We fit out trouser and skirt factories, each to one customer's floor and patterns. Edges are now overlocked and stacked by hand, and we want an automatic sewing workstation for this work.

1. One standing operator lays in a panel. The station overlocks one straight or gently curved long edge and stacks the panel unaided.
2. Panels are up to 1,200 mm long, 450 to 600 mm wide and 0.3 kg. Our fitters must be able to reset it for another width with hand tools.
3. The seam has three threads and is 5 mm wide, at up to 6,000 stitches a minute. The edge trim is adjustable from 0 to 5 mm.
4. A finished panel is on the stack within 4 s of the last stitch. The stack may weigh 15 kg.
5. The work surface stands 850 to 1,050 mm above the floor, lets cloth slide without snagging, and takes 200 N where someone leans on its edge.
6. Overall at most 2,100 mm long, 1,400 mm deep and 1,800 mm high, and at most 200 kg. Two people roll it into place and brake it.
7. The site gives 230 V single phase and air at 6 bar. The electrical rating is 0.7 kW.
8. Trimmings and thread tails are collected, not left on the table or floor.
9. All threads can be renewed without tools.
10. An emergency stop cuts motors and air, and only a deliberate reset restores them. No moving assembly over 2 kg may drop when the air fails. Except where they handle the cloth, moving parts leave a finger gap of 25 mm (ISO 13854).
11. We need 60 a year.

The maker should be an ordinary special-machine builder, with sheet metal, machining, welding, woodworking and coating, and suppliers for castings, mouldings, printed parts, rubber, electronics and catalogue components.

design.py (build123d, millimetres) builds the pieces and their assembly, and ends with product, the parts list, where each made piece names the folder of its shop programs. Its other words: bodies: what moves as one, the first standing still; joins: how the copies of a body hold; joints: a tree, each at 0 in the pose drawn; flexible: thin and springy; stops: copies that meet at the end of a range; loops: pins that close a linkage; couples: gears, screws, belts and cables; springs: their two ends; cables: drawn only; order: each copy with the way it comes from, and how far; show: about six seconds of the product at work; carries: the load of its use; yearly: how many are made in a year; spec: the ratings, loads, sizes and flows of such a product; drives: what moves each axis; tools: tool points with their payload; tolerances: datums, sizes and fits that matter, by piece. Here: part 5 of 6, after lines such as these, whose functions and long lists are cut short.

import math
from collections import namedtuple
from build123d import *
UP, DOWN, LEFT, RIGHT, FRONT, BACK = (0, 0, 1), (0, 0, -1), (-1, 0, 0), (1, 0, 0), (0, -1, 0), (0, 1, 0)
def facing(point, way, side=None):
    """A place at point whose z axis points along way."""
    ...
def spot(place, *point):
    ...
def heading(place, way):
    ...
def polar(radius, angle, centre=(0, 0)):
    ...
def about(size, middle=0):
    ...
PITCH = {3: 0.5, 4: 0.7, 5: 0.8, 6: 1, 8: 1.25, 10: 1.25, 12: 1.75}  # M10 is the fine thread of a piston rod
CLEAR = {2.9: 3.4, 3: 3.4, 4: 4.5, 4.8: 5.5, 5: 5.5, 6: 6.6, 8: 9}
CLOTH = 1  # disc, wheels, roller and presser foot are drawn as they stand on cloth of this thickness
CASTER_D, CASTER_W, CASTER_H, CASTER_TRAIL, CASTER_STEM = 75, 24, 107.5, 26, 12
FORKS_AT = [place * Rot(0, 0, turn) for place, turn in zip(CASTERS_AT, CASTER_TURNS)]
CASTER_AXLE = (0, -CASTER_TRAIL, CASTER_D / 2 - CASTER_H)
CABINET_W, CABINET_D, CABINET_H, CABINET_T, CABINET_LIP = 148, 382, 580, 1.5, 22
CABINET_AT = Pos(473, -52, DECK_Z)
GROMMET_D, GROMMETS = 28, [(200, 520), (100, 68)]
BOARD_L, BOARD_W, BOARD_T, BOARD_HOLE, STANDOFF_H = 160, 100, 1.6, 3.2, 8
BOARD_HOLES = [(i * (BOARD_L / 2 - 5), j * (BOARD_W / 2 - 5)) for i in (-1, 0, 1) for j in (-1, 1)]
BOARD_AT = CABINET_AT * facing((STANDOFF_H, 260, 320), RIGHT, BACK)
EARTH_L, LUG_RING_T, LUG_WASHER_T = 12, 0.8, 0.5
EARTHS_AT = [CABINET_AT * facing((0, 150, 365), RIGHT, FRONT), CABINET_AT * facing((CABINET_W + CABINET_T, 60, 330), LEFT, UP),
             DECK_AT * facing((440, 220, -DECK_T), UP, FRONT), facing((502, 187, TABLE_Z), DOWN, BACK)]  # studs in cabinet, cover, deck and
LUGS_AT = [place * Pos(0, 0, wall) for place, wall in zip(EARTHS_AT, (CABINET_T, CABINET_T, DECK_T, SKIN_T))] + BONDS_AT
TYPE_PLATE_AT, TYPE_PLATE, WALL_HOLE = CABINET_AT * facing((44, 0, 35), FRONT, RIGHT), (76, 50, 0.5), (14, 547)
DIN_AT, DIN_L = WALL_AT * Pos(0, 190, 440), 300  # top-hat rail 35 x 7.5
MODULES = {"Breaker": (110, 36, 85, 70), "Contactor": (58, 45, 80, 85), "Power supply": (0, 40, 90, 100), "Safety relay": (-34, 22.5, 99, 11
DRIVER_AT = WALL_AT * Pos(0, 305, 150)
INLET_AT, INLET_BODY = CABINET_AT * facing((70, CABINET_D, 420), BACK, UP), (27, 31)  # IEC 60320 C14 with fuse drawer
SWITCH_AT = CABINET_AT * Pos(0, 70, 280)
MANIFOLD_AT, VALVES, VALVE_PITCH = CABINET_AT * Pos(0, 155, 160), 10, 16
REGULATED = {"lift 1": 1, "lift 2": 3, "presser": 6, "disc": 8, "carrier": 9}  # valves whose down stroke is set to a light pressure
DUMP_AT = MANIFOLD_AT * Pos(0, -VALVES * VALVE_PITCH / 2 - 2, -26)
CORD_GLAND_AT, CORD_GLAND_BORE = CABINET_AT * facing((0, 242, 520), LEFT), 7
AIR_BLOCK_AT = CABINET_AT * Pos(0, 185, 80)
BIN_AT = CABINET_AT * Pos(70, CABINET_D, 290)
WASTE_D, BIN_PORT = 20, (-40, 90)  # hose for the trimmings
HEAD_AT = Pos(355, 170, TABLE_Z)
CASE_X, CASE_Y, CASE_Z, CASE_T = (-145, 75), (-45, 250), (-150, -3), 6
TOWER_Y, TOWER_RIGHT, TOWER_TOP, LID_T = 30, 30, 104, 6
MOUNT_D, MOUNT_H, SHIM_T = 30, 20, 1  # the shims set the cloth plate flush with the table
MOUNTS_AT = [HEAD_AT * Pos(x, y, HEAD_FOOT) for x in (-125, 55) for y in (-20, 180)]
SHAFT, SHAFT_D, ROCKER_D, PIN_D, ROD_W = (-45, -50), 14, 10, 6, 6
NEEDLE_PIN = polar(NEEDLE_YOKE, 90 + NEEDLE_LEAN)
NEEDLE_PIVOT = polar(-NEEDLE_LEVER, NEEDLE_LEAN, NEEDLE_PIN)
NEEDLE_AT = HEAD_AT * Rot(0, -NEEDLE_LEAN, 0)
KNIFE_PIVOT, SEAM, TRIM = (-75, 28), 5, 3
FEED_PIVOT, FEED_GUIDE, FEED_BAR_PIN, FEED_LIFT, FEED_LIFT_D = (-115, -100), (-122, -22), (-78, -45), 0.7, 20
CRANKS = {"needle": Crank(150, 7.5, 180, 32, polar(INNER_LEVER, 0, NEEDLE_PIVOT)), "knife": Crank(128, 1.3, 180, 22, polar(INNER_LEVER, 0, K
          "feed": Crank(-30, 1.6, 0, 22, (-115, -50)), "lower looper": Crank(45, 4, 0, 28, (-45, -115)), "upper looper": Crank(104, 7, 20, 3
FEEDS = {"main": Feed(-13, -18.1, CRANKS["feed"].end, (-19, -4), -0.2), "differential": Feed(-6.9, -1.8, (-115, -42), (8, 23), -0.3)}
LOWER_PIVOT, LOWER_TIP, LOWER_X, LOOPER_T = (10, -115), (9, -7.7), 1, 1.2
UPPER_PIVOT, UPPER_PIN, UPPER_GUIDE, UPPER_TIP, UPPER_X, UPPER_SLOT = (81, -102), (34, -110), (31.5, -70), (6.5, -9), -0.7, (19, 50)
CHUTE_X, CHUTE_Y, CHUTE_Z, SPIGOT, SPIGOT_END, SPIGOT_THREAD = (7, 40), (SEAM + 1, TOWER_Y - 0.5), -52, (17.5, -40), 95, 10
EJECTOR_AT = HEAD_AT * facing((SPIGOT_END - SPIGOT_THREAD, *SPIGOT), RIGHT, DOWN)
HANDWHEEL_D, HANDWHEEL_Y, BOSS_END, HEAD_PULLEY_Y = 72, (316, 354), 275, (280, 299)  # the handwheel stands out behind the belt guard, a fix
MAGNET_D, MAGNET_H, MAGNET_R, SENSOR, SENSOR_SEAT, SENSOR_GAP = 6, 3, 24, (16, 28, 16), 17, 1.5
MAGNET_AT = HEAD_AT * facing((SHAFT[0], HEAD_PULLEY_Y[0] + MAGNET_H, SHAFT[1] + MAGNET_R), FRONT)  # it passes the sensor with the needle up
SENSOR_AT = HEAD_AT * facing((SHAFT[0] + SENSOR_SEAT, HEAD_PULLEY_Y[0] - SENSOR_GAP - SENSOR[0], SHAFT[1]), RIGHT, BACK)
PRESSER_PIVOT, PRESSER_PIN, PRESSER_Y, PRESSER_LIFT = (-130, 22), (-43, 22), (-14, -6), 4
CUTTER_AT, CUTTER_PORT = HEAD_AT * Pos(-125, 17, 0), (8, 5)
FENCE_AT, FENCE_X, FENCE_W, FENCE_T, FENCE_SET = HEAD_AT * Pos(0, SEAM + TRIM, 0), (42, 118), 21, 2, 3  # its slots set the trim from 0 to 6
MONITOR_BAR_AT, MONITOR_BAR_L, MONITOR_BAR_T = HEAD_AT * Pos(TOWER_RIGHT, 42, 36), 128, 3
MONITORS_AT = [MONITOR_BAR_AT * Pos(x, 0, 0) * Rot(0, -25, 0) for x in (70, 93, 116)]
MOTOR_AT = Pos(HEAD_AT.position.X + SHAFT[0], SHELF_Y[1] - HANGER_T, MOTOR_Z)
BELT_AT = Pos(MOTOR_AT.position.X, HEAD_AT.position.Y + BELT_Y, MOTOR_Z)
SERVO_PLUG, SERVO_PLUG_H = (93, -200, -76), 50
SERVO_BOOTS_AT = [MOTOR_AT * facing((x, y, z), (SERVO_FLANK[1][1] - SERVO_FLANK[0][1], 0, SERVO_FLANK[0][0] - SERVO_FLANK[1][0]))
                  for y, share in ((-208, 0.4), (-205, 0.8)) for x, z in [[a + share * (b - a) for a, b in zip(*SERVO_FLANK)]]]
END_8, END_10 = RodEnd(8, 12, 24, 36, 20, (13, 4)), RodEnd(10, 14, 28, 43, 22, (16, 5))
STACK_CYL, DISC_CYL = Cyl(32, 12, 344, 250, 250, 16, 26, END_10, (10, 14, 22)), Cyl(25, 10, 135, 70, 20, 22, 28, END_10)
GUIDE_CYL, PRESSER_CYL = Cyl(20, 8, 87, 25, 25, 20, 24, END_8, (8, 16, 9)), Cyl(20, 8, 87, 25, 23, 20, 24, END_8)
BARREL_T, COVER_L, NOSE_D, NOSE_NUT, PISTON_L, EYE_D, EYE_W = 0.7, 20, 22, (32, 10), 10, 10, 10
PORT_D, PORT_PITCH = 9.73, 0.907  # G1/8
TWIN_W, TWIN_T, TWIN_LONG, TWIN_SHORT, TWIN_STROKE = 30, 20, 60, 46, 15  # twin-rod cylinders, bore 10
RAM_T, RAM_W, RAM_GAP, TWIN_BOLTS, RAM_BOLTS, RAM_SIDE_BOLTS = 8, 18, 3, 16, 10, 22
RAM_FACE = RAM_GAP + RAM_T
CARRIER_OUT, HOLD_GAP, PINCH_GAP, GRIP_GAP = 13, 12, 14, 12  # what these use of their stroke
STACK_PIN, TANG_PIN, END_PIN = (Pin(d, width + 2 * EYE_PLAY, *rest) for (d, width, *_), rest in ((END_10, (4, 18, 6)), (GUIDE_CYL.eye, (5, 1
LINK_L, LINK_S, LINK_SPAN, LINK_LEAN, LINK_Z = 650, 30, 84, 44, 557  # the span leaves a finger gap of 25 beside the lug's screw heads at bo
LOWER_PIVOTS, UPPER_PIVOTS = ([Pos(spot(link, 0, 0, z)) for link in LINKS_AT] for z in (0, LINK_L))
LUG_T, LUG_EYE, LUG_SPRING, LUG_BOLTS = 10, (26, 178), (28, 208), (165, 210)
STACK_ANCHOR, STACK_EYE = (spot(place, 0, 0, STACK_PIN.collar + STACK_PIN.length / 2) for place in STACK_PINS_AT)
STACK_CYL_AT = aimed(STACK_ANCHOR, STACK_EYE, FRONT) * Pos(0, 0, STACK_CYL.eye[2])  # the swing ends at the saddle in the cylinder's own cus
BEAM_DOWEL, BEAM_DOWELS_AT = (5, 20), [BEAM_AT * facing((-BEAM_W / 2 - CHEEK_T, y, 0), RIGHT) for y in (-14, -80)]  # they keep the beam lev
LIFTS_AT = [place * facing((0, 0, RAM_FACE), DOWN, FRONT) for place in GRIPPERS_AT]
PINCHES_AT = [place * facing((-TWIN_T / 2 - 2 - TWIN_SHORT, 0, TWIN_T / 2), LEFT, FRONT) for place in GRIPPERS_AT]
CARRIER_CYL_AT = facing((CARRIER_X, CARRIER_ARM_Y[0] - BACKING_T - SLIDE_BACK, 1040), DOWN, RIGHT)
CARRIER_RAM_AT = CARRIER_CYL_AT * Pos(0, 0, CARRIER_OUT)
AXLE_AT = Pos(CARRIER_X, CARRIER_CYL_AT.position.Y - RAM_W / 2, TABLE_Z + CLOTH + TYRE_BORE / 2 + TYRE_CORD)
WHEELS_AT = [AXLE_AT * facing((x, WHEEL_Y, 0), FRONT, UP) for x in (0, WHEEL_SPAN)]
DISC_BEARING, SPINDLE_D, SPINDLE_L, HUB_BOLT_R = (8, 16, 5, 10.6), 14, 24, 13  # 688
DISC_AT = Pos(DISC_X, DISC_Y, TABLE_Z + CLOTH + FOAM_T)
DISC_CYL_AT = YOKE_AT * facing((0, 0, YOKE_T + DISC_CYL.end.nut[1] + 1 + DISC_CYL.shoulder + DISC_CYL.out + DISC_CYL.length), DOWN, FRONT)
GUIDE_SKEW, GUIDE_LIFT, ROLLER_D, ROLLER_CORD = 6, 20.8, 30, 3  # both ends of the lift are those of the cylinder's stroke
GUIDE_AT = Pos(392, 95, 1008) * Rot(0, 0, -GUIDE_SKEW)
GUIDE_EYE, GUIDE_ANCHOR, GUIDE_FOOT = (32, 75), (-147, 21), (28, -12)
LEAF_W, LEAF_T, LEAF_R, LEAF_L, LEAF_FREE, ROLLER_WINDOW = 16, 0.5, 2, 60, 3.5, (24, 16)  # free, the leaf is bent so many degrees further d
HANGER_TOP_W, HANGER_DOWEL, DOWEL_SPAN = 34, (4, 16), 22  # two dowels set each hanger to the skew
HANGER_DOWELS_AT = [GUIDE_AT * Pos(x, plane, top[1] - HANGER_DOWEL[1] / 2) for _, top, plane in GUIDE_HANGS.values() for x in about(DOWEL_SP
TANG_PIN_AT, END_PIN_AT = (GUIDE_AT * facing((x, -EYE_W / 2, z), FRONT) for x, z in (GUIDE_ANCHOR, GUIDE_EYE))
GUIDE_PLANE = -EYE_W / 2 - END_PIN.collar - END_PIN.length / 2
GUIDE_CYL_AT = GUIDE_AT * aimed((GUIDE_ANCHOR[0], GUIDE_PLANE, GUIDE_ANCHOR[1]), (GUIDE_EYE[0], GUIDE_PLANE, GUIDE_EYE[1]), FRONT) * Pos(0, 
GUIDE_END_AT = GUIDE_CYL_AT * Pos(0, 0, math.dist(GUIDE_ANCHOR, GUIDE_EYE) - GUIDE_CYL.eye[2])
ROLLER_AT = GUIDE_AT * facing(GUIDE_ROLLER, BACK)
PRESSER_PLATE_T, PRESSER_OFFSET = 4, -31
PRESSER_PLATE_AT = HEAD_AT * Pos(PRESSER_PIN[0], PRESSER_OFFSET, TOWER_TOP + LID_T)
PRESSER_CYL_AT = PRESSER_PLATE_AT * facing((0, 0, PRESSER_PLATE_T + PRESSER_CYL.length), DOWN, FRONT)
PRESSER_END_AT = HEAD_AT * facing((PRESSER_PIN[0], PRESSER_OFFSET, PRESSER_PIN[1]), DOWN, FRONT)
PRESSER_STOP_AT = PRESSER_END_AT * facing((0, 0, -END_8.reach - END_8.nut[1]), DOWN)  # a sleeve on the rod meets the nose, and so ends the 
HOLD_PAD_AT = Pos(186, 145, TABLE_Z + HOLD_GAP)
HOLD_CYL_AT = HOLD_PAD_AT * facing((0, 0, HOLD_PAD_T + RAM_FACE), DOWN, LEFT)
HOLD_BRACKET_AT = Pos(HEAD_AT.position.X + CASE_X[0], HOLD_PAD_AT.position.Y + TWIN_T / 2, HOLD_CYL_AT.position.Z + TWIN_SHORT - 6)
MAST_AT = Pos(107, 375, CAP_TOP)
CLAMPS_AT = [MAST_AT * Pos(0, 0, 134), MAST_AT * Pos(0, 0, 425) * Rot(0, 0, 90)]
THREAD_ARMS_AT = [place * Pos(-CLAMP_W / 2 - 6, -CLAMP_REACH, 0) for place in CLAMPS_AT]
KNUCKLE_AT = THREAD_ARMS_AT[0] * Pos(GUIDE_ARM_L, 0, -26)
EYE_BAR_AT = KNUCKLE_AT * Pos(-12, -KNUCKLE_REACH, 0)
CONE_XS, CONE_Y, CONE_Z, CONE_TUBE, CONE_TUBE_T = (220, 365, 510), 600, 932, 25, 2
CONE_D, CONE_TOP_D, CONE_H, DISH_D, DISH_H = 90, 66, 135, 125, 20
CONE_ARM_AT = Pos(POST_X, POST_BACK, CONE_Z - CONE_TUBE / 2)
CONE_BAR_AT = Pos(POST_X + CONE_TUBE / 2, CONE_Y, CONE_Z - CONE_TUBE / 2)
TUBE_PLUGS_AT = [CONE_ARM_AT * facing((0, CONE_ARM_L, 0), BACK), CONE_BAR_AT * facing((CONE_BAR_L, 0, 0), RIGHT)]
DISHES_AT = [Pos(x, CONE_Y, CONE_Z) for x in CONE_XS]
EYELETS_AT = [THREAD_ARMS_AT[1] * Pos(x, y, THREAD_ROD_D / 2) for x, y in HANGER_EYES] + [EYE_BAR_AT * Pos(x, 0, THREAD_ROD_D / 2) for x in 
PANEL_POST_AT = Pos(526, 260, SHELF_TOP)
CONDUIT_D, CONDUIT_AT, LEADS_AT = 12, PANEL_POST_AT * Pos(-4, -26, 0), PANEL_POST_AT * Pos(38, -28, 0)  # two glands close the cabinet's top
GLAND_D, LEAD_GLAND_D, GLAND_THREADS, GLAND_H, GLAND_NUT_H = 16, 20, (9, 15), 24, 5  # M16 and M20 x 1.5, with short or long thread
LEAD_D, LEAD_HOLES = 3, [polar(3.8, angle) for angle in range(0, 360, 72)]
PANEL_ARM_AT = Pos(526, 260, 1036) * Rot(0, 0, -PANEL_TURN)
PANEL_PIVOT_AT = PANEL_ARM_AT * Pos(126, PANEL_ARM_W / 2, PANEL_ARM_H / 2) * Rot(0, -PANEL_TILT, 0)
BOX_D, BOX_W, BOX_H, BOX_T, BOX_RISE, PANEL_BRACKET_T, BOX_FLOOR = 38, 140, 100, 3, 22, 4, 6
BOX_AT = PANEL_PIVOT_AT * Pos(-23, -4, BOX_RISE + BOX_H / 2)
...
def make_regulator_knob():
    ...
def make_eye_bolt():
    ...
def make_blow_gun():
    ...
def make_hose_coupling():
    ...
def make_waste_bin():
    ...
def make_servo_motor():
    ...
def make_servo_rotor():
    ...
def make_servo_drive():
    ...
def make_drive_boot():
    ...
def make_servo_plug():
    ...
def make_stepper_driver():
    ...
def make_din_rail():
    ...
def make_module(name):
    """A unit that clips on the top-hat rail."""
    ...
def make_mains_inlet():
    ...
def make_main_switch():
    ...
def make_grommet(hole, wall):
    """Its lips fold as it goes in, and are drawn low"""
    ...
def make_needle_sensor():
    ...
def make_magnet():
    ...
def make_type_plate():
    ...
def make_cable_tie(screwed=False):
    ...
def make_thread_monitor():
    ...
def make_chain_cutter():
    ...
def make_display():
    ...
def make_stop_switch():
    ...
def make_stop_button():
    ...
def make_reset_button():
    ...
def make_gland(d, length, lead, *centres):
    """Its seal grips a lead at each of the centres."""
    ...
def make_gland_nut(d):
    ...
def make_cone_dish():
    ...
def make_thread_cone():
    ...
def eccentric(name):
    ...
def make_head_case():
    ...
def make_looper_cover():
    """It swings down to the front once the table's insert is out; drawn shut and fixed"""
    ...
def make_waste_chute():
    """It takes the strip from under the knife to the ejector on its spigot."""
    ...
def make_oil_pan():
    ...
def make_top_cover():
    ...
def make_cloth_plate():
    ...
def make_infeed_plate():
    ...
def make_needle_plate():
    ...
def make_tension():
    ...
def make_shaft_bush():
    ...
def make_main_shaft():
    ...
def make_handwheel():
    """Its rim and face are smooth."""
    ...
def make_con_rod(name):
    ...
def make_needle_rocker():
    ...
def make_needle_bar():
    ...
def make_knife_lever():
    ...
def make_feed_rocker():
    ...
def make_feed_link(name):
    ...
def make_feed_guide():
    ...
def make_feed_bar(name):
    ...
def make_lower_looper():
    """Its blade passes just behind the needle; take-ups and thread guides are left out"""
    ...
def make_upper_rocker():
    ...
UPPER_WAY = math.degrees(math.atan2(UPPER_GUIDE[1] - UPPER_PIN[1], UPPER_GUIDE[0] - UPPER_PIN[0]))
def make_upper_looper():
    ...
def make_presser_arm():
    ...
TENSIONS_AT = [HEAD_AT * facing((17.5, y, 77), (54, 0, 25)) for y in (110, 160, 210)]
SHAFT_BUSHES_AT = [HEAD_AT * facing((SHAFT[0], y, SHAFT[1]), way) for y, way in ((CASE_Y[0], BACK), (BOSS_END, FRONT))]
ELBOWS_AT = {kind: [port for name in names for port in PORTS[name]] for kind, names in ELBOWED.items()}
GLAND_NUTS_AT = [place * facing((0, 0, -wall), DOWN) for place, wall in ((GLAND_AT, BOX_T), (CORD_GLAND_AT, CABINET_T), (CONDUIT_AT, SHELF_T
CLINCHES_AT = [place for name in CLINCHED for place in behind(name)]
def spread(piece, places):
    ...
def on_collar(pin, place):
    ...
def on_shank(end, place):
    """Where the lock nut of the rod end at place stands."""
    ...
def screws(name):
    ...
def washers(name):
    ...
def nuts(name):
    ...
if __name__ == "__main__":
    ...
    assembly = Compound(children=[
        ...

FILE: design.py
        GUIDE_AT * make_roller_arm(),  # Roller arm-1
        GUIDE_AT * make_roller_leaf(),  # Roller leaf-1
        EYES_AT[1] * facing((0, 0, -LEAF_T), DOWN) * make_nut(6),  # Roller nut-1
        *spread(make_dowel(*HANGER_DOWEL), HANGER_DOWELS_AT),  # Hanger dowel
        ROLLER_AT * make_guide_roller(),  # Guide roller-1
        ROLLER_AT * make_tyre(ROLLER_D - 2 * ROLLER_CORD, ROLLER_CORD),  # Roller tyre-1
        GUIDE_CYL_AT * make_barrel(GUIDE_CYL),  # Guide cylinder-1
        GUIDE_CYL_AT * make_piston_rod(GUIDE_CYL),  # Guide piston rod-1
        on_collar(TANG_PIN, TANG_PIN_AT) * make_tang_sleeve(),  # Tang sleeve-1
        on_collar(END_PIN, END_PIN_AT) * make_rod_end_sleeve(),  # Rod end sleeve-1
        *spread(make_rod_end(END_8), [GUIDE_END_AT, PRESSER_END_AT]),  # Small rod end
        *spread(make_nut(END_8.d, END_8.nut), [on_shank(END_8, place) for place in (GUIDE_END_AT, PRESSER_END_AT)]),  # Small rod nut
        FENCE_AT * make_fence(),  # Fence-1
        FENCE_AT * make_fence_lid(),  # Fence lid-1
        PRESSER_PLATE_AT * make_presser_plate(),  # Presser plate-1
        PRESSER_CYL_AT * make_barrel(PRESSER_CYL),  # Presser cylinder-1
        PRESSER_CYL_AT * make_piston_rod(PRESSER_CYL),  # Presser piston rod-1
        PRESSER_STOP_AT * make_presser_stop(),  # Presser stop-1
        HOLD_BRACKET_AT * make_hold_down_bracket(),  # Hold-down bracket-1
        HOLD_PAD_AT * make_hold_down_pad(),  # Hold-down pad-1
        CUTTER_AT * make_chain_cutter(),  # Chain cutter-1
        MONITOR_BAR_AT * make_monitor_bar(),  # Monitor bar-1
        *spread(make_thread_monitor(), MONITORS_AT),  # Thread monitor
        *spread(make_mount(), MOUNTS_AT),  # Head mount
        *spread(ring(MOUNT_D, CLEAR[6], SHIM_T), [place * Pos(0, 0, -MOUNT_H - SHIM_T) for place in MOUNTS_AT]),  # Mount shim
        HEAD_AT * make_head_case(),  # Head case-1
        HEAD_AT * make_oil_pan(),  # Oil pan-1
        HEAD_AT * make_top_cover(),  # Head top cover-1
        HEAD_AT * make_cloth_plate(),  # Cloth plate-1
        HEAD_AT * make_infeed_plate(),  # Infeed plate-1
        HEAD_AT * make_needle_plate(),  # Needle plate-1
        HEAD_AT * make_looper_cover(),  # Looper cover-1
        HEAD_AT * make_waste_chute(),  # Waste chute-1
        EJECTOR_AT * make_waste_ejector(),  # Waste ejector-1
        MAGNET_AT * make_magnet(),  # Pulley magnet-1
        SENSOR_AT * make_needle_sensor(),  # Needle sensor-1
        *spread(make_tension(), TENSIONS_AT),  # Thread tension
        *spread(make_shaft_bush(), SHAFT_BUSHES_AT),  # Main shaft bush
        HEAD_AT * make_main_shaft(),  # Main shaft-1
        HEAD_AT * make_handwheel(),  # Handwheel-1
        HEAD_AT * make_con_rod("needle"),  # Needle rod-1
        HEAD_AT * make_needle_rocker(),  # Needle rocker-1
        NEEDLE_AT * make_needle_bar(),  # Needle bar-1
        HEAD_AT * make_con_rod("knife"),  # Knife rod-1
        HEAD_AT * make_knife_lever(),  # Knife lever-1
        HEAD_AT * make_con_rod("feed"),  # Feed rod-1
        HEAD_AT * make_feed_rocker(),  # Feed rocker-1
        HEAD_AT * make_feed_guide(),  # Feed guide-1
        HEAD_AT * make_feed_link("main"),  # Main feed link-1
        HEAD_AT * make_feed_bar("main"),  # Main feed bar-1
        HEAD_AT * make_feed_link("differential"),  # Differential feed link-1
        HEAD_AT * make_feed_bar("differential"),  # Differential feed bar-1
        HEAD_AT * make_con_rod("lower looper"),  # Lower looper rod-1
        HEAD_AT * make_lower_looper(),  # Lower looper-1
        HEAD_AT * make_con_rod("upper looper"),  # Upper looper rod-1
        HEAD_AT * make_upper_rocker(),  # Upper looper rocker-1
        HEAD_AT * make_upper_looper(),  # Upper looper-1
        HEAD_AT * make_presser_arm(),  # Presser arm-1
        MOTOR_AT * make_motor_hanger(),  # Motor hanger-1
        MOTOR_AT * make_servo_motor(),  # Servo motor-1
        MOTOR_AT * make_servo_rotor(),  # Servo rotor-1
        MOTOR_AT * make_servo_drive(),  # Servo drive-1
        MOTOR_AT * Pos(SERVO_PLUG) * make_servo_plug(),  # Servo plug-1
        *spread(make_drive_boot(), SERVO_BOOTS_AT),  # Drive boot
        BELT_AT * facing((0, 0, 0), BACK, UP) * make_motor_pulley(),  # Motor pulley-1
        BELT_AT * make_v_belt(),  # Drive belt-1
        MOTOR_AT * make_belt_guard(),  # Belt guard-1
        MOTOR_AT * make_belt_guard_back(),  # Belt guard back-1
        CABINET_AT * make_cabinet(),  # Cabinet-1
        CABINET_AT * make_cabinet_cover(),  # Cabinet cover-1
        TYPE_PLATE_AT * make_type_plate(),  # Type plate-1
        *spread(make_clinch_nut(5, CLINCH_HOLE, 8.7, 2), CLINCHES_AT),  # Clinch nut
        *spread(make_clinch_nut(3, STANDOFF_HOLE, 6.3, 1.5), behind("Gear screw")),  # Gear nut
        *spread(ring(STANDOFF_HOLE, 3, STANDOFF_H), [BOARD_AT * Pos(x, y, -STANDOFF_H) for x, y in BOARD_HOLES]),  # Board standoff
        *spread(make_earth_stud(), EARTHS_AT),  # Earth stud
        *spread(make_earth_lug(), LUGS_AT),  # Earth lug
        *spread(ring(8, 4.3, LUG_WASHER_T), [place * Pos(0, 0, LUG_RING_T) for place in LUGS_AT]),  # Earth lock washer
        *spread(make_nut(4), [place * Pos(0, 0, LUG_RING_T + LUG_WASHER_T) for place in LUGS_AT[:len(EARTHS_AT)]]),  # Earth nut
        BOARD_AT * make_control_board(),  # Control board-1
        DIN_AT * make_din_rail(),  # Top-hat rail-1
        DIN_AT * Pos(0, MODULES["Breaker"][0]) * make_module("Breaker"),  # Breaker-1
        DIN_AT * Pos(0, MODULES["Contactor"][0]) * make_module("Contactor"),  # Contactor-1
        DIN_AT * Pos(0, MODULES["Power supply"][0]) * make_module("Power supply"),  # Power supply-1
        DIN_AT * Pos(0, MODULES["Safety relay"][0]) * make_module("Safety relay"),  # Safety relay-1
        DIN_AT * Pos(0, MODULES["Terminal strip"][0]) * make_module("Terminal strip"),  # Terminal strip-1
        DRIVER_AT * make_stepper_driver(),  # Stepper driver-1
        INLET_AT * make_mains_inlet(),  # Mains inlet-1
        SWITCH_AT * make_main_switch(),  # Main switch-1
        *spread(make_grommet(GROMMET_D, CABINET_T), seats(CABINET_AT, [(0, y, z) for y, z in GROMMETS], RIGHT)),  # Grommet
        MANIFOLD_AT * make_manifold(),  # Manifold-1
        MANIFOLD_AT * make_valve_bank(),  # Valve bank-1
        *spread(make_port_regulator(), [MANIFOLD_AT * Pos(0, VALVE_YS[k], 0) for k in REGULATED.values()]),  # Port regulator
        DUMP_AT * make_dump_valve(),  # Dump valve-1
        AIR_BLOCK_AT * make_air_block(),  # Ejector block-1
        BIN_AT * make_waste_bin(),  # Waste bin-1
        *spread(make_elbow(), ELBOWS_AT["Elbow"]),  # Elbow
        *spread(make_large_elbow(), ELBOWS_AT["Large elbow"]),  # Large elbow
        FILTER_AT * make_filter(),  # Filter regulator-1
        FILTER_AT * make_regulator_knob(),  # Regulator knob-1
        HOOK_AT * make_eye_bolt(),  # Eye bolt-1
        GUN_AT * make_blow_gun(),  # Blow gun-1
        GUN_AT * Pos(COUPLING) * make_hose_coupling(),  # Hose coupling-1
        MAST_AT * make_mast(),  # Mast-1
        *spread(make_mast_clamp(), CLAMPS_AT),  # Mast clamp
        THREAD_ARMS_AT[0] * make_thread_guide_arm(),  # Thread guide arm-1
        KNUCKLE_AT * make_knuckle(),  # Knuckle-1
        EYE_BAR_AT * make_eye_bar(),  # Eye bar-1
        THREAD_ARMS_AT[1] * make_thread_hanger(),  # Thread hanger-1
        *spread(make_eyelet(), EYELETS_AT),  # Thread eyelet
        CONE_ARM_AT * make_cone_arm(),  # Cone arm-1
        CONE_BAR_AT * make_cone_bar(),  # Cone bar-1
        *spread(make_tube_plug(), TUBE_PLUGS_AT),  # Tube plug
        *spread(make_cone_dish(), DISHES_AT),  # Cone dish
        *spread(make_nut(6), seats(DISHES_AT, [(0, 0, -CONE_TUBE)], DOWN)),  # Dish nut
        *spread(make_thread_cone(), [place * Pos(0, 0, DISH_H) for place in DISHES_AT]),  # Thread cone
        PANEL_POST_AT * make_panel_post(),  # Panel post-1
        PANEL_ARM_AT * make_panel_arm(),  # Panel arm-1
        PANEL_PIVOT_AT * make_panel_bracket(),  # Panel bracket-1
        BOX_AT * make_panel_box(),  # Panel box-1
        LID_AT * make_panel_lid(),  # Panel lid-1
        DISPLAY_AT * make_display(),  # Display-1
        BUTTON_AT * make_stop_switch(),  # Stop switch-1
        BUTTON_AT * make_stop_button(),  # Stop button-1
        BUTTON_AT * Rot(180, 0, 0) * make_nut(BUTTON_D),  # Stop switch nut-1
        RESET_AT * make_reset_button(),  # Reset button-1
        RESET_AT * facing((0, 0, -BOX_T), DOWN) * make_nut(RESET_D, RESET_NUT),  # Reset nut-1
        GLAND_AT * make_gland(GLAND_D, GLAND_THREADS[0], CONDUIT_D),  # Conduit gland-1
        CORD_GLAND_AT * make_gland(GLAND_D, GLAND_THREADS[0], CORD_GLAND_BORE),  # Cord gland-1
        CONDUIT_AT * make_gland(GLAND_D, GLAND_THREADS[1], CONDUIT_D),  # Long conduit gland-1
        LEADS_AT * make_gland(LEAD_GLAND_D, GLAND_THREADS[1], LEAD_D, *LEAD_HOLES),  # Lead gland-1
        *spread(make_gland_nut(GLAND_D), GLAND_NUTS_AT[:3]),  # Gland nut
        GLAND_NUTS_AT[3] * make_gland_nut(LEAD_GLAND_D),  # Lead gland nut-1
        *spread(make_cable_tie(), TIES_AT),  # Cable tie
        BEAM_TIE_AT * make_cable_tie(True),  # Beam tie-1
        *screws("Foot bolt"),  # Foot bolt
        *screws("Leg bolt"),  # Leg bolt
        *screws("Cap bolt"),  # Cap bolt
        *screws("Tie screw"),  # Tie screw
        *screws("Leg plug screw"),  # Leg plug screw
        *screws("Table screw"),  # Table screw
        *screws("Tab screw"),  # Tab screw
        *screws("Rail screw"),  # Rail screw
        *screws("Bar bolt"),  # Bar bolt
        *screws("Stop bolt"),  # Stop bolt
        *screws("Cabinet bolt"),  # Cabinet bolt
        *screws("Shelf bolt"),  # Shelf bolt
        *screws("Cover screw"),  # Cover screw
        *screws("Wall screw"),  # Wall screw
        *screws("Gear screw"),  # Gear screw
        *screws("Board screw"),  # Board screw
        *screws("Angle bolt"),  # Angle bolt
        *screws("Prop screw"),  # Prop screw
        *screws("Prop bolt"),  # Prop bolt
        *screws("Post bolt"),  # Post bolt
        *screws("Mount screw"),  # Mount screw
        *screws("Hanger bolt"),  # Hanger bolt
        *screws("Motor bolt"),  # Motor bolt
        *screws("Pulley set screw"),  # Pulley set screw
        *screws("Belt guard screw"),  # Belt guard screw
        *screws("Belt guard top screw"),  # Belt guard top screw

        *screws("Sensor screw"),  # Sensor screw
        *screws("Bond screw"),  # Bond screw
        *screws("Upright bolt"),  # Upright bolt
        *screws("Saddle screw"),  # Saddle screw
        *screws("Guard bolt"),  # Guard bolt
        *screws("Splice bolt"),  # Splice bolt
        *screws("Drop bolt"),  # Drop bolt
        *screws("Stay screw"),  # Stay screw
        *screws("Pivot bolt"),  # Pivot bolt
        *screws("Guide pivot bolt"),  # Guide pivot bolt
        *screws("Link head bolt"),  # Link head bolt
        *screws("Lug screw"),  # Lug screw
        *screws("Eye screw"),  # Eye screw
        *screws("Stacker eye screw"),  # Stacker eye screw
        *screws("Tang screw"),  # Tang screw
        *screws("Rod end screw"),  # Rod end screw
        *screws("Beam tie screw"),  # Beam tie screw
        *screws("Cheek bolt"),  # Cheek bolt
        *screws("Lift screw"),  # Lift screw
        *screws("Pinch screw"),  # Pinch screw
        *screws("Jaw screw"),  # Jaw screw
        *screws("Blade screw"),  # Blade screw
        *screws("Arm bolt"),  # Arm bolt
        *screws("Amplifier screw"),  # Amplifier screw
        *screws("Clip screw"),  # Clip screw
        *screws("Hanger screw"),  # Hanger screw
        *screws("Jack screw"),  # Jack screw
        *screws("Carrier screw"),  # Carrier screw
        *screws("Bracket screw"),  # Bracket screw
        *screws("Stepper screw"),  # Stepper screw
        *screws("Wheel arm screw"),  # Wheel arm screw
        *screws("End plate screw"),  # End plate screw
        *screws("Axle bolt"),  # Axle bolt
        *screws("End pinch screw"),  # End pinch screw
        *screws("Wheel set screw"),  # Wheel set screw
        *screws("Cross bar screw"),  # Cross bar screw
        *screws("Photocell screw"),  # Photocell screw
        *screws("P clip screw"),  # P clip screw
        *screws("Fence cell screw"),  # Fence cell screw
        *screws("Plug screw"),  # Plug screw
        *screws("Clamp screw"),  # Clamp screw
        *screws("Guide rod screw"),  # Guide rod screw
        *screws("Spindle screw"),  # Spindle screw
        *screws("Hub screw"),  # Hub screw
        *screws("Lever hanger screw"),  # Lever hanger screw
        *screws("Cylinder hanger screw"),  # Cylinder hanger screw
        *screws("Roller arm screw"),  # Roller arm screw
        *screws("Leaf screw"),  # Leaf screw
        *screws("Presser plate screw"),  # Presser plate screw
        *screws("Hold-down screw"),  # Hold-down screw
        *screws("Hold-down pad screw"),  # Hold-down pad screw
        *screws("Hold-down bracket screw"),  # Hold-down bracket screw
        *screws("Fence screw"),  # Fence screw
        *screws("Cutter screw"),  # Cutter screw
        *screws("Monitor bar screw"),  # Monitor bar screw
        *screws("Monitor screw"),  # Monitor screw
        *screws("Mast bolt"),  # Mast bolt
        *screws("Mast set screw"),  # Mast set screw
        *screws("Rod set screw"),  # Rod set screw
        *screws("Panel arm bolt"),  # Panel arm bolt
        *screws("Tilt screw"),  # Tilt screw
        *screws("Box screw"),  # Box screw
        *screws("Lid screw"),  # Lid screw
        *screws("Display screw"),  # Display screw
        *screws("Filter screw"),  # Filter screw
        *washers("Foot bolt"),  # Foot bolt washer
        *washers("Leg bolt"),  # Leg bolt washer
        *washers("Cap bolt"),  # Cap bolt washer
        *washers("Hanger bolt"),  # Hanger bolt washer
        *washers("Motor bolt"),  # Motor bolt washer
        *washers("Upright bolt"),  # Upright bolt washer
        *washers("Guard bolt"),  # Guard bolt washer
        *washers("Splice bolt"),  # Splice bolt washer
        *washers("Arm bolt"),  # Arm bolt washer
        *washers("Panel arm bolt"),  # Panel arm bolt washer
        *washers("Stacker eye screw"),  # Stacker eye screw washer
        *washers("Tang screw"),  # Tang screw washer
        *washers("Rod end screw"),  # Rod end screw washer
        *washers("Roller arm screw"),  # Roller arm screw washer
        *washers("Carrier screw"),  # Carrier screw washer
        *nuts("Bar nut"),  # Bar nut
        *nuts("Upright nut"),  # Upright nut
        *nuts("Splice nut"),  # Splice nut
        *nuts("Drop nut"),  # Drop nut
        *spread(make_lock_nut(), behind("Link head bolt")),  # Link head nut
        *nuts("Axle nut"),  # Axle nut
        *nuts("Box nut"),  # Box nut
        *nuts("Fence cell nut"),  # Fence cell nut
    ])


# ---------------------------------------------------------------- product

STEEL, SHEET, STAINLESS, ALLOY, SOFT_ALLOY, FREE_CUTTING = "mild steel S235", "steel DC01", "stainless steel 304", "aluminium 6061-T6", "aluminium 5052-H32", "free-cutting steel 11SMnPb30"
WHITE, BRIGHT, ZINC, ANODISED, YELLOW_ZINC, BLACK = "#dedee2 paint", "stainless steel", "zinc steel", "aluminium", "brass", "black plastic"
MADE = {
    (STEEL, WHITE): "Deck, Front stiffener, Rear stiffener, Caster block, Leg, Rear post, Stacker post, Tie bar, Short tie foot, Long tie foot, Table rail, Bar seat, Foot backing, Shelf angle, Cylinder anchor, Saddle lug, Link lug, Link head, Beam cheek, Carrier arm, Cone arm, Cone bar",
    (STEEL, "#7d8698 paint"): "Motor hanger",
    (STEEL, ZINC): "Gripper plate, Disc yoke, Disc steady, Guide lever, Roller arm, Lever hanger, Cylinder hanger, Presser plate, Hold-down bracket, Panel bracket, Mast, Thread guide arm, Thread hanger, Eye bar",
    (STEEL, "blackened steel"): "Backing plate",
    (STEEL, "chrome"): "Panel post",
    (SHEET, WHITE): "Cabinet",
    (SOFT_ALLOY, WHITE): "Cabinet cover",
    (SHEET, "#7d8698 paint"): "Belt guard, Belt guard back",
    (STAINLESS, BRIGHT): "Table skin, Table insert, Rim tab, Stay, Saddle upright, Gripper blade, Carrier bracket, Cross bar, Disc plate, Fence, Fence lid, Monitor bar",
    (STAINLESS, "chrome"): "Rim half",
    (FREE_CUTTING, ZINC): "Pivot spacer, Idler spacer, Disc spindle",
    (FREE_CUTTING, "chrome"): "Stop pin, Guide rod",
    ("steel C45", "blackened steel"): "Pivot sleeve",
    ("phosphor bronze", "bronze"): "Eye sleeve, Stacker sleeve, Tang sleeve, Rod end sleeve",
    (ALLOY, WHITE): "Drive link, Guide link, Gripper beam, Cap plate, Disc arm, Clamp cap, Guard foot, Guard knee, Guard post, Guard rail, Guard drop, Pivot block, Head shelf",
    (ALLOY, ANODISED): "Post block, Support bar, Table prop, Gripper jaw, Carrier hanger, Wheel arm, End plate, Drive wheel, Idler wheel, Disc hub, Motor pulley, Mast clamp, Knuckle, Panel arm",
    (SOFT_ALLOY, "#e4e2d8 paint"): "Saddle",
    ("plywood", "birch"): "Table core",
    ("rubber", "#1c1f33 rubber"): "Saddle strip, Gripper pad, Blade sole",
    ("foam", "#e8e2b0 plastic"): "Disc foam",
    ("acetal (POM)", BLACK): "Guide roller, Presser stop, Hold-down pad",
    ("PA12", "#d4d4d2 plastic"): "Panel box, Panel lid",
    ("spring steel", "steel"): "Stacker spring, Roller leaf",
    ("FR4", "green plastic"): "Control board",
}


def thread(d, place, start, end, male=False, pitch=None):
    """A thread along the z axis of place."""
    return {"male": male, "d": d, "pitch": pitch or PITCH[d], "from": spot(place, 0, 0, start), "to": spot(place, 0, 0, end)}


def sockets(place, *names):
    """The tapped holes of a bought unit at place for these screws."""
    return [thread(SCREWS[name].d, seat, -SCREWS[name].grip, -SCREWS[name].length - 1) for name in names for seat in seen_from(place, name)]


def unit(name, **parts):
    """The parts of one bought unit: piece=(finish, grams, threads)."""
    return {key.replace("_", " "): {"bought": name, "finish": part[0], "grams": part[1], **({"threads": part[2]} if len(part) > 2 else {})} for key, part in parts.items()}


def barrel_threads(cyl, nose=False):
    return [thread(PORT_D, port, 0, -LARGE_ELBOW.stud - 1, pitch=PORT_PITCH) for port in round_ports(Location(), cyl)] + [thread(NOSE_D, Pos(0, 0, cyl.length), 0, cyl.nose, True, 1.5)] * nose


def rod_threads(cyl):
    return [thread(cyl.end.d, Pos(0, 0, rod_tip(cyl)), -cyl.end.thread, 0, True)]


def end_threads(end):
    return [thread(end.d, Pos(0, 0, -end.reach), 0, 2 * end.d)]


def gland_threads(d, length):
    return [thread(d, Location(), 0, -length, True, 1.5)]


HERE = Location()
TWIN_THREADS = [thread(ELBOW.thread, port, 0, -ELBOW.stud - 1) for port in twin_ports(HERE)]
PORT_STUD = [thread(PORT_D, HERE, 0, -LARGE_ELBOW.stud, True, PORT_PITCH)]
RAM_THREADS = [thread(4, Pos(x, 0, 0), RAM_FACE, RAM_GAP + 0.4) for x in about(RAM_BOLTS)] + [thread(4, facing((x, 0, RAM_GAP + RAM_T / 2), BACK), *about(RAM_W)) for x in about(RAM_SIDE_BOLTS)]
IVORY, GROUND = "#dcdad0 paint", "steel"
HEAD = unit("three-thread overlock head, 6000 stitches a minute, differential feed",
            Head_case=(IVORY, 17750, sockets(HEAD_AT, "Hold-down bracket screw", "Monitor bar screw", "Sensor screw") + sockets(HEAD_AT, "Bond screw")[3:]), Oil_pan=(IVORY, 2600, [thread(6, HEAD_AT.inverse() * place, 0, 12) for place in MOUNTS_AT]),
            Head_top_cover=(IVORY, 650, sockets(HEAD_AT, "Presser plate screw")), Cloth_plate=(BRIGHT, 260, sockets(HEAD_AT, "Cutter screw")), Infeed_plate=(BRIGHT, 110, sockets(HEAD_AT, "Fence screw")), Needle_plate=(GROUND, 45),
            Looper_cover=(IVORY, 220), Waste_chute=(BRIGHT, 90, [thread(WASTE_D, HEAD_AT.inverse() * EJECTOR_AT, 0, SPIGOT_THREAD, True, 1.5)]), Handwheel=(ANODISED, 390),
            Thread_tension=(BLACK, 40), Main_shaft_bush=("bronze", 11), Main_shaft=(GROUND, 1150), Needle_rod=("bronze", 75), Needle_rocker=(GROUND, 190), Needle_bar=(GROUND, 25), Knife_rod=("bronze", 50),
            Knife_lever=(GROUND, 220), Feed_rod=(GROUND, 40), Feed_rocker=(GROUND, 130), Feed_guide=(GROUND, 50), Main_feed_link=("bronze", 13), Main_feed_bar=(GROUND, 110), Differential_feed_link=("bronze", 13),
            Differential_feed_bar=(GROUND, 70), Lower_looper_rod=("bronze", 35), Lower_looper=(GROUND, 200), Upper_looper_rod=("bronze", 40), Upper_looper_rocker=(GROUND, 190), Upper_looper=(GROUND, 11), Presser_arm=(GROUND, 130))
BOUGHT = {
    **HEAD,
    **unit("swivel caster 75 with polyurethane tread, M12 stem and brake, 100 kg", Caster_stem=(ZINC, 110, [thread(CASTER_STEM, HERE, 0, 20, True)]), Caster_fork=(ZINC, 190), Caster_wheel=("#5d5566 rubber", 130)),
    **unit("AC servo motor 230 V 550 W 3000 rpm, 1.75 N m, with encoder and drive box", Servo_motor=("#8b8c90 paint", 5400, sockets(MOTOR_AT, "Motor bolt")), Servo_rotor=(GROUND, 1500), Servo_drive=("#77777b paint", 3200),
           Servo_plug=("#23409a plastic", 30), Drive_boot=("black rubber", 2)),
    **unit("stepper motor NEMA 14, 52 long, 0.4 N m, 1.5 A", Stepper_motor=("#b9bcc2 paint", 270, sockets(AXLE_AT, "Stepper screw")), Stepper_rotor=(GROUND, 70)),
    **unit("round air cylinder, bore 32, stroke 250, rear eye 10, adjustable cushions for 2.2 J, with two reed switches", Stacker_cylinder=(BRIGHT, 520, barrel_threads(STACK_CYL)),
           Stacker_piston_rod=("chrome", 300, rod_threads(STACK_CYL)), Reed_switch=(BLACK, 12)),
    **unit("air cylinder ISO 6432, bore 25, stroke 70", Disc_cylinder=(BRIGHT, 260, barrel_threads(DISC_CYL, True)), Disc_piston_rod=("chrome", 100, rod_threads(DISC_CYL))),
    **unit("air cylinder ISO 6432, bore 20, stroke 25, rear eye", Guide_cylinder=(BRIGHT, 150, barrel_threads(GUIDE_CYL)), Guide_piston_rod=("chrome", 45, rod_threads(GUIDE_CYL))),
    **unit("air cylinder ISO 6432, bore 20, stroke 25, nose mounted", Presser_cylinder=(BRIGHT, 140, barrel_threads(PRESSER_CYL, True)), Presser_piston_rod=("chrome", 45, rod_threads(PRESSER_CYL))),
    **unit("rod end ISO 8139, M10 x 1.25, bore 10", Stacker_rod_end=(ZINC, 75, end_threads(END_10))),
    **unit("rod end ISO 8139, M8, bore 8", Small_rod_end=(ZINC, 45, end_threads(END_8))),
    **unit("twin-rod air cylinder, two bores of 10, stroke 15, with magnet", Lift_cylinder=("#eeeef0 paint", 85, TWIN_THREADS), Lift_ram=(ANODISED, 25, RAM_THREADS)),
    **unit("air slide with a ball guide 18 wide for 8 N m, two bores of 10, stroke 15, low-friction seals", Carrier_cylinder=("#eeeef0 paint", 160, TWIN_THREADS + sockets(CARRIER_CYL_AT, "Carrier screw")),
           Carrier_ram=(ANODISED, 85, sockets(CARRIER_RAM_AT, "Bracket screw"))),
    **unit("pilot-operated check valve G1/8 with exhaust throttle and manual release, for 4 mm tube", Check_valve=(ANODISED, 35, PORT_STUD), Release_button=(BLACK, 1)),
    **unit("in-line ring-jet ejector M20 x 1.5 for 20 mm hose, 85 l/min at 6 bar", Waste_ejector=(ANODISED, 70, [thread(WASTE_D, HERE, 0, SPIGOT_THREAD, pitch=1.5)])),
    **unit("short twin-rod air cylinder, two bores of 10, stroke 15", Short_cylinder=("#eeeef0 paint", 62, TWIN_THREADS), Short_ram=(ANODISED, 25, RAM_THREADS)),
    **unit("manifold with one 5/3 valve (centre vented) and nine 5/2 valves, coils 24 V 1 W, five port regulators 0.05 to 0.6 MPa and a soft-start dump valve 24 V 2 W",
           Manifold=(ANODISED, 600), Valve_bank=("#1b1d26 plastic", 750), Port_regulator=("#25262b plastic", 30), Dump_valve=("#25262b plastic", 150)),
    **unit("filter regulator 1/4 inch, 6 bar, with gauge", Filter_regulator=("#c9c9c6 paint", 260, [thread(30, Pos(32, 0, 0), 22, 12, pitch=1.5)]),
           Regulator_knob=(BLACK, 40, [thread(30, Pos(32, 0, 0), 22, 13, True, 1.5)])),
    **unit("emergency stop button 22 mm, two opening contacts", Stop_switch=(BLACK, 45, [thread(BUTTON_D, HERE, -9, BOX_T + 1, True, 1)]), Stop_button=("#e8321e plastic", 10)),
    **unit("ring nut M22 x 1", Stop_switch_nut=(BLACK, 3, [thread(BUTTON_D, HERE, 0, NUTS[BUTTON_D][1], pitch=1)])),
    **unit("push button 12 mm, one closing contact", Reset_button=("#23409a plastic", 8, [thread(RESET_D, HERE, 0, -14, True, 1)])),
    **unit("safety relay 24 V 2 W, two channels, monitored reset, three contacts of 6 A", Safety_relay=("#e0c020 plastic", 180)),
    **unit("needle position sensor (Hall) for the servo drive", Needle_sensor=(BLACK, 15)),
    **unit("nose nut M22 x 1.5 for ISO 6432", Nose_nut=(ZINC, 38, [thread(NOSE_D, HERE, 0, NOSE_NUT[1], pitch=1.5)])),
    **unit("grease nipple M5", Grease_nipple=(YELLOW_ZINC, 2, [thread(5, HERE, 0, -5, True)])),
    **unit("flanged ceramic thread eyelet 4 x 2", Thread_eyelet=("white plastic", 0.4)),
    **unit("P-clip with M3 socket", P_clip=(BLACK, 1, [thread(3, facing((0, 0, 0), BACK), 0, 8)])),
    **unit("self-adhesive aluminium type plate", Type_plate=(ANODISED, 5)),
    **unit("hardened large washer ISO 7093, 8.4 x 24 x 2, 300 HV", Pivot_washer=(ZINC, 6)),
    **unit("conduit gland M16", Conduit_gland=(BLACK, 9, gland_threads(GLAND_D, GLAND_THREADS[0]))),
    **unit("conduit gland M16 with long thread, IP 65", Long_conduit_gland=(BLACK, 10, gland_threads(GLAND_D, GLAND_THREADS[1]))),
    **unit("cable gland M20 with long thread and a seal for five leads of 2 to 3 mm, IP 65", Lead_gland=(BLACK, 14, gland_threads(LEAD_GLAND_D, GLAND_THREADS[1]))),
    **unit("cable gland M16 with cord grip, 4 to 8 mm", Cord_gland=(BLACK, 8, gland_threads(GLAND_D, GLAND_THREADS[0]))),
    **unit("cable tie on a self-adhesive mount", Cable_tie=(BLACK, 2)),
    **unit("cable tie on a screw mount", Beam_tie=(BLACK, 2)),
    **unit("lock nut M16 x 1.5", Gland_nut=(BLACK, 2, [thread(GLAND_D, HERE, 0, GLAND_NUT_H, pitch=1.5)])),
    **unit("lock nut M20 x 1.5", Lead_gland_nut=(BLACK, 3, [thread(LEAD_GLAND_D, HERE, 0, GLAND_NUT_H, pitch=1.5)])),
    **unit("touch display 3.8 inch, RS-232, 24 V 3 W", Display=("#9fb4b0 plastic", 130)),
    **unit("push-in elbow M5 for 4 mm tube, with throttle", Elbow=("#2c4f8c plastic", 7, [thread(ELBOW.thread, HERE, 0, -ELBOW.stud, True)])),
    **unit("push-in elbow G1/8 for 4 mm tube, with throttle", Large_elbow=("chrome", 18, PORT_STUD)),
    **unit("push-in cartridge with plain spigot for 8 mm tube", Table_air_inlet=(YELLOW_ZINC, 14)),
    **unit("vacuum ejector with pressure switch, and blow valve behind its own regulator for 200 l/min, 24 V 2 W", Ejector_block=("#25262b plastic", 240)),
    **unit("waste bin 6 l with filter lid and hanger", Waste_bin=("#6b7190 plastic", 450)),
    **unit("pneumatic chain cutter with spring return and suction mouth", Chain_cutter=("#eeeef0 paint", 45)),
    **unit("air blow gun with hose coupling", Blow_gun=("chrome", 135), Hose_coupling=("brass", 30)),
    **unit("eye bolt M5", Eye_bolt=(ZINC, 38, [thread(5, HERE, 0, -RIVET_L, True)])),
    **unit("rubber mount 30 x 20, M6 stud and socket", Head_mount=("black rubber", 38, [thread(6, HERE, 0, 10, True), thread(6, HERE, -MOUNT_H, 8 - MOUNT_H)])),
    **unit("laminated shim 30 x 6.6, peeled or stacked to 1 +-1", Mount_shim=(BRIGHT, 5)),
    **unit("rubber buffer 20 x 12, M6 stud", Stop_buffer=("black rubber", 10, [thread(6, HERE, 0, -10, True)])),
    **unit("headed spring post M5", Spring_peg=(ZINC, 6, [thread(5, facing((0, 0, 0), BACK), 0, LUG_T, True)])),
    **unit("blind rivet nut M5, flush head", Rivet_nut=(ZINC, 2, [thread(5, HERE, 0, RIVET_L)])),
    **unit("flanged bronze bush 12 x 16 x 14", Link_bush=("bronze", 12)),
    **unit("V-belt, section M, 33 inches", Drive_belt=("black rubber", 50)),
    **unit("round polyurethane belt 3 mm", Round_belt=("black rubber", 5)),
    **unit("reflex photocell 24 V", Photocell=("#3a3a40 plastic", 14)),
    **unit("photocell amplifier 24 V 1 W", Photocell_amplifier=("white plastic", 20)),
    **unit("cable clip with M6 socket", Lead_clip=(BLACK, 6, [thread(6, HERE, 0, -10)])),
    **unit("self-adhesive reflector tape", Reflector_strip=("#c8c6b8 plastic", 1)),
    **unit("thread break sensor 24 V", Thread_monitor=("#45484a plastic", 12)),
    **unit("keyed six-pole motor plug with bracket", Motor_plug=("white plastic", 12)),
    **unit("cone dish with spindle M6", Cone_dish=("#8d8a80 plastic", 90, [thread(6, HERE, -CONE_TUBE - 8, 0, True)])),
    **unit("circuit breaker 230 V 6 A, two poles", Breaker=("#d8d8d4 plastic", 220)),
    **unit("contactor 230 V 9 A with mirror contact, coil 24 V 2.4 W", Contactor=("#c4c6c8 plastic", 330)),
    **unit("power supply 230 V to 24 V 2.5 A, fused", Power_supply=("#4a6aa0 plastic", 330)),
    **unit("terminal strip, 12 ways with earth", Terminal_strip=("#9a9a96 plastic", 140)),
    **unit("stepper driver 24 V 1.5 A", Stepper_driver=(BLACK, 100)),
    **unit("mains inlet IEC 60320 C14, 230 V 10 A, with fuse drawer", Mains_inlet=(BLACK, 25)),
    **unit("main switch 230 V 10 A in its box", Main_switch=("#d8d2b4 plastic", 160)),
    **unit("rubber end plug for round tube 28 x 1.5", Rim_plug=("#9a9a96 rubber", 9)),
    **unit("ribbed rubber end plug for square tube 25 x 2", Tube_plug=("#9a9a96 rubber", 8)),
    **unit("rubber grommet 28", Grommet=("black rubber", 3)),
    "Top-hat rail": {"bought": "top-hat rail 35 x 7.5", "finish": ZINC, "grams": 100},
    "Thread cone": {"bought": "cone of sewing thread", "finish": "#8a909c plastic", "grams": 300, "prop": True},
    **unit("O-ring 43 x 5, NBR 70, stretched 5%", Carrier_tyre=("black rubber", 4)),
    **unit("O-ring 23 x 3, NBR 70, stretched 4%", Roller_tyre=("black rubber", 1)),
    **{f"{where} {side} ring": {"bought": f"BEARING {size}"} for where, size in (("Idler", 625), ("Disc", 688)) for side in ("inner", "outer")},
    "Rod nut": {"bought": "ISO4035 M10x1.25"}, "Reset nut": {"bought": "ISO4035 M12x1"}, "Small rod nut": {"bought": "ISO4035 M8"}, "Roller nut": {"bought": "ISO4032 M6"},
    "Beam dowel": {"bought": "ISO2338 {}x{}".format(*BEAM_DOWEL)}, "Hanger dowel": {"bought": "ISO2338 {}x{}".format(*HANGER_DOWEL)}, "Pulley magnet": {"bought": f"MAGNET {MAGNET_D}x{MAGNET_H}"},
    "Dish nut": {"bought": "ISO4032 M6"}, "Stop washer": {"bought": "large washer ISO 7093, 8.4 x 24 x 2", "finish": ZINC, "grams": 6}, "Clinch nut": {"bought": "CLINCH M5"}, "Gear nut": {"bought": "CLINCH M3"}, "Board standoff": {"bought": f"STANDOFF M3x{STANDOFF_H}"},
    "Earth stud": {"bought": f"STUD M4x{EARTH_L}"}, "Earth lug": {"bought": "ring terminal M4 for 1.5 mm2", "finish": "copper", "grams": 1}, "Earth nut": {"bought": "ISO4032 M4"},
    "Earth lock washer": {"bought": "toothed lock washer DIN 6798 A 4.3", "finish": ZINC, "grams": 0.2},
    **{name: {"bought": f"{s.kind} {'' if s.kind in (WOOD, TAPPING) else 'M'}{s.d}x{s.length}", **({"finish": YELLOW_ZINC} if s.kind == CAP else {})} for name, s in SCREWS.items()},
    **{name: {"bought": f"ISO4032 M{SCREWS[bolt].d}", "finish": YELLOW_ZINC} for name, bolt in NUTTED.items()},
    "Link head nut": {"bought": "ISO7040 M8"},
    **{f"{name} washer": {"bought": washer.name, "finish": YELLOW_ZINC, **({} if washer.name.startswith("ISO") else {"grams": round(0.005 * (washer.outside ** 2 - washer.inside ** 2) * washer.t, 1)})} for name, washer in WASHED.items()},
}


def copies(name, *numbers):
    return [f"{name}-{k}" for k in numbers]


def first(*names):
    return [f"{name}-1" for name in names]


def every(name):
    return copies(name, *range(1, len(SCREWS[NUTTED.get(name, name)].seats) + 1))


def elbows(*cylinders):
    return [f"{kind}-{2 * names.index(name) + k}" for name in cylinders for kind, names in ELBOWED.items() if name in names for k in (1, 2)]


def pair(name, k):
    return copies(name, 2 * k - 1, 2 * k)


HEAD_MOVERS = ["Main shaft", "Needle rod", "Needle rocker", "Needle bar", "Knife rod", "Knife lever", "Feed rod", "Feed rocker", "Feed guide", "Main feed link", "Main feed bar", "Differential feed link", "Differential feed bar",
               "Lower looper rod", "Lower looper", "Upper looper rod", "Upper looper rocker", "Upper looper", "Presser arm"]
# Stop button, release buttons, main switch, regulator knobs, valves and the gun's trigger move inside their bought units, and have no joints here
BODIES = {
    "frame": first("Deck"),
    **{f"caster {part} {k}": [f"Caster {part}-{k}"] for k in range(1, 5) for part in ("fork", "wheel")},
    **{name.lower(): first(name) for name in HEAD_MOVERS},
    "main shaft": first("Main shaft", "Handwheel", "Pulley magnet"),
    "servo rotor": first("Servo rotor", "Motor pulley", "Pulley set screw"),
    "presser rod": [*first("Presser piston rod", "Presser stop"), "Small rod nut-2", "Small rod end-2"],
    "drive link": [*first("Drive link", "Link lug"), *copies("Link bush", 1, 2, 3, 4), *every("Lug screw"), "Stacker sleeve-2", "Stacker eye screw-2", "Stacker eye screw washer-2", "Spring peg-2", *pair("Cable tie", 3), *pair("Grease nipple", 1)],
    "guide link": ["Guide link-1", *copies("Link bush", 5, 6, 7, 8), *pair("Grease nipple", 2)],
    "stacker barrel": ["Stacker cylinder-1", *pair("Reed switch", 1), *pair("Check valve", 1), *pair("Release button", 1)],
    "stacker rod": [*first("Stacker piston rod", "Stacker rod end"), "Rod nut-2"],
    "beam": [*first("Link head", "Beam cheek", "Gripper beam", "Beam tie", "Beam tie screw"), *pair("Pivot sleeve", 2), *pair("Pivot washer", 2), *pair("Beam dowel", 1), *every("Link head bolt"), *every("Link head nut"), *every("Cheek bolt"), *pair("Lift cylinder", 1), *every("Lift screw"), *elbows("lift 1", "lift 2"), "Cable tie-7"],
    **{f"gripper {k}": [*[f"{name}-{k}" for name in ("Lift ram", "Gripper plate", "Gripper jaw", "Gripper pad", "Short cylinder")], *pair("Jaw screw", k), *pair("Pinch screw", k), *elbows(f"pinch {k}")] for k in (1, 2)},
    **{f"blade {k}": [f"Short ram-{k}", f"Gripper blade-{k}", f"Blade sole-{k}", *pair("Blade screw", k)] for k in (1, 2)},
    "carrier": [*first("Carrier ram", "Carrier bracket", "End pinch screw", "Stepper motor", "Wheel arm", "End plate", "Idler spacer", "Axle bolt", "Axle nut", "Round belt"), *pair("Idler inner ring", 1),
                *[copy for name in ("Bracket screw", "Stepper screw", "Wheel arm screw", "End plate screw") for copy in every(name)]],
    "drive wheel": first("Stepper rotor", "Drive wheel", "Carrier tyre", "Wheel set screw"),
    "idler wheel": ["Idler wheel-1", "Carrier tyre-2", *pair("Idler outer ring", 1)],
    "disc rod": [*first("Disc piston rod", "Rod nut", "Disc yoke", "Guide rod", "Guide rod screw", "Disc spindle", "Spindle screw"), *pair("Disc inner ring", 1)],
    "disc": [*first("Disc hub", "Disc plate", "Disc foam"), *every("Hub screw"), *pair("Disc outer ring", 1)],
    "guide lever": [*first("Guide lever", "Roller arm", "Roller leaf", "Roller nut", "Rod end sleeve", "Rod end screw", "Rod end screw washer"), *every("Roller arm screw"), *pair("Roller arm screw washer", 1),
                    *every("Leaf screw"), "Eye sleeve-2", "Eye screw-2"],
    "guide roller": first("Guide roller", "Roller tyre"),
    "guide barrel": ["Guide cylinder-1", *elbows("guide")],
    "guide rod": first("Guide piston rod", "Small rod nut", "Small rod end"),
    "hold-down": ["Short ram-3", "Hold-down pad-1", *every("Hold-down pad screw")],
}


def joint(name, kind, on, moves, at, axis, span=None, **more):
    return {"name": name, "type": kind, "on": on, "moves": moves, "at": at, "axis": axis, **({"range": span} if span else {}), **more}


def in_head(centre, y):
    return spot(HEAD_AT, centre[0], y, centre[1])


def loop(first_body, second_body, at, axis=BACK, **more):
    return {"between": [first_body, second_body], "at": at, "axis": axis, **more}


def origin(place):
    return spot(place, 0, 0, 0)


SWING, GUIDE_AXIS = 2 * LINK_LEAN, heading(GUIDE_AT, BACK)
JOINTS = [
    *[joint(f"caster swivel {k}", "hinge", "frame", f"caster fork {k}", spot(place, 0, 0, -18), UP) for k, place in enumerate(FORKS_AT, 1)],
    *[joint(f"caster roll {k}", "hinge", f"caster fork {k}", f"caster wheel {k}", spot(place, *CASTER_AXLE), heading(place, RIGHT)) for k, place in enumerate(FORKS_AT, 1)],
    joint("main shaft", "hinge", "frame", "main shaft", in_head(SHAFT, BOSS_END - 4), BACK),
    joint("servo rotor", "hinge", "frame", "servo rotor", spot(MOTOR_AT, 0, -15, 0), BACK),
    *[joint(f"{name} eccentric", "turn-slide" if "looper" in name else "hinge", "main shaft", f"{name} rod", in_head(eccentric(name), crank.y), BACK, (-2, 2) * ("looper" in name))
      for name, crank in CRANKS.items()],
    joint("needle rocker", "hinge", "frame", "needle rocker", in_head(NEEDLE_PIVOT, TOWER_Y + 3), BACK),
    joint("needle", "slide", "frame", "needle bar", spot(NEEDLE_AT, 0, 0, 55), heading(NEEDLE_AT, UP), (-12.5, 12.5)),
    joint("knife", "hinge", "frame", "knife lever", in_head(KNIFE_PIVOT, TOWER_Y + 3), BACK),
    joint("feed rocker", "hinge", "frame", "feed rocker", in_head(FEED_PIVOT, TOWER_Y), BACK),
    joint("feed lift", "hinge", "frame", "feed guide", in_head(FEED_GUIDE, TOWER_Y), BACK),
    *[joint(f"{name} feed", "slide", "feed guide", f"{name} feed bar", in_head(FEED_GUIDE, feed.y), RIGHT, (-4, 0.2)) for name, feed in FEEDS.items()],
    *[joint(f"{name} feed link", "hinge", "feed rocker", f"{name} feed link", in_head(feed.pin, feed.link), BACK) for name, feed in FEEDS.items()],
    joint("lower looper", "hinge", "frame", "lower looper", spot(HEAD_AT, CASE_X[1] - 3, *LOWER_PIVOT), RIGHT),
    joint("upper looper rocker", "hinge", "frame", "upper looper rocker", spot(HEAD_AT, CASE_X[1] - 3, *UPPER_PIVOT), RIGHT),
    joint("upper looper", "hinge", "upper looper rocker", "upper looper", spot(HEAD_AT, UPPER_X, *UPPER_PIN), RIGHT),
    joint("presser lift", "slide", "frame", "presser rod", spot(PRESSER_CYL_AT, 0, 0, PRESSER_CYL.length), UP, (-0.6, PRESSER_LIFT)),
    joint("presser arm", "hinge", "frame", "presser arm", in_head(PRESSER_PIVOT, sum(PRESSER_Y) / 2), FRONT),
    joint("stacker swing", "hinge", "frame", "drive link", origin(LOWER_PIVOTS[0]), BACK, (0, SWING)),
    joint("guide link", "hinge", "frame", "guide link", origin(LOWER_PIVOTS[1]), BACK),
    joint("beam level", "hinge", "drive link", "beam", origin(UPPER_PIVOTS[0]), BACK),
    joint("stacker cylinder pivot", "hinge", "frame", "stacker barrel", STACK_ANCHOR, BACK),
    joint("stacker stroke", "slide", "stacker barrel", "stacker rod", spot(STACK_CYL_AT, 0, 0, STACK_CYL.length), heading(STACK_CYL_AT, UP), (-STACK_CYL.out, STACK_CYL.stroke - STACK_CYL.out)),
    *[joint(f"gripper lift {k}", "slide", "beam", f"gripper {k}", origin(place), DOWN, (0, TWIN_STROKE)) for k, place in enumerate(LIFTS_AT, 1)],
    *[joint(f"gripper pinch {k}", "slide", f"gripper {k}", f"blade {k}", origin(place), RIGHT, (0, PINCH_GAP)) for k, place in enumerate(PINCHES_AT, 1)],
    joint("carrier lift", "slide", "frame", "carrier", origin(CARRIER_CYL_AT), UP, (-CLOTH, CARRIER_OUT)),
    joint("carrier wheel", "hinge", "carrier", "drive wheel", spot(AXLE_AT, 0, -6, 0), FRONT),
    joint("idler wheel", "hinge", "carrier", "idler wheel", origin(WHEELS_AT[1]), FRONT),
    joint("disc lift", "slide", "frame", "disc rod", spot(DISC_CYL_AT, 0, 0, DISC_CYL.length), UP, (-CLOTH, DISC_CYL.out)),
    joint("disc turn", "hinge", "disc rod", "disc", spot(DISC_AT, 0, 0, -DISC_BEARING[2]), UP),
    joint("edge guide lift", "hinge", "frame", "guide lever", origin(GUIDE_AT), heading(GUIDE_AT, FRONT), (0, GUIDE_LIFT)),
    joint("guide roller", "hinge", "guide lever", "guide roller", origin(ROLLER_AT), GUIDE_AXIS),
    joint("guide cylinder pivot", "hinge", "frame", "guide barrel", spot(GUIDE_CYL_AT, 0, 0, -GUIDE_CYL.eye[2]), GUIDE_AXIS),
    joint("guide stroke", "slide", "guide barrel", "guide rod", spot(GUIDE_CYL_AT, 0, 0, GUIDE_CYL.length), heading(GUIDE_CYL_AT, UP), (-GUIDE_CYL.out, GUIDE_CYL.stroke - GUIDE_CYL.out)),
    joint("hold-down", "slide", "frame", "hold-down", origin(HOLD_CYL_AT), DOWN, (0, HOLD_GAP)),
]
LOOPS = [
    *[loop(f"{name} rod", body, in_head(CRANKS[name].end, CRANKS[name].y)) for name, body in (("needle", "needle rocker"), ("knife", "knife lever"), ("feed", "feed rocker"))],
    *[loop(f"{name} rod", body, in_head(CRANKS[name].end, CRANKS[name].y), type="ball") for name, body in (("lower looper", "lower looper"), ("upper looper", "upper looper rocker"))],
    loop("needle bar", "needle rocker", in_head(NEEDLE_PIN, 2), type="slot", along=heading(NEEDLE_AT, RIGHT)),
    *[loop(f"{name} feed link", f"{name} feed bar", in_head(FEED_BAR_PIN, feed.link)) for name, feed in FEEDS.items()],
    loop("main feed bar", "main shaft", in_head((SHAFT[0] - FEED_LIFT, SHAFT[1]), FEEDS["main"].y), type="slot", along=RIGHT),
    loop("upper looper", "frame", spot(HEAD_AT, UPPER_X, *UPPER_GUIDE), RIGHT, type="slot", along=(0, *polar(1, UPPER_WAY))),
    loop("presser rod", "presser arm", in_head(PRESSER_PIN, PRESSER_OFFSET), type="slot", along=RIGHT),
    loop("guide link", "beam", origin(UPPER_PIVOTS[1])),
    loop("stacker rod", "drive link", STACK_EYE),
    loop("guide rod", "guide lever", spot(GUIDE_AT, GUIDE_EYE[0], GUIDE_PLANE, GUIDE_EYE[1]), GUIDE_AXIS),
]


def drive(name, fixed, moving, rated, peak, speed):
    return {"joint": name, "by": [fixed, moving], "rated": rated, "peak": peak, "speed": speed}


# Cylinders: peak is the pull at 6 bar (the stacker's: its push); rated is a quarter less, for seals and throttles.
DRIVES = [
    drive("main shaft", "Servo motor-1", "Servo rotor-1", 0.87, 2.6, 36000),
    drive("presser lift", "Presser cylinder-1", "Presser piston rod-1", 120, 158, 40),
    drive("edge guide lift", "Guide cylinder-1", "Guide piston rod-1", 7.4, 9.9, 150),
    drive("disc lift", "Disc cylinder-1", "Disc piston rod-1", 185, 247, 100),
    drive("carrier lift", "Carrier cylinder-1", "Carrier ram-1", 53, 70, 75),
    drive("carrier wheel", "Stepper motor-1", "Stepper rotor-1", 0.3, 0.4, 780),
    drive("hold-down", "Short cylinder-3", "Short ram-3", 53, 70, 150),
    drive("stacker swing", "Stacker cylinder-1", "Stacker piston rod-1", 38, 50, 90),  # its weakest place: 482 N on a lever of 105, lifting off the table
    *[drive(f"gripper lift {k}", f"Lift cylinder-{k}", f"Lift ram-{k}", 53, 70, 150) for k in (1, 2)],
    *[drive(f"gripper pinch {k}", f"Short cylinder-{k}", f"Short ram-{k}", 53, 70, 150) for k in (1, 2)],
]


def joined(kind, to, *others):
    return [[other, to, kind] for other in others]
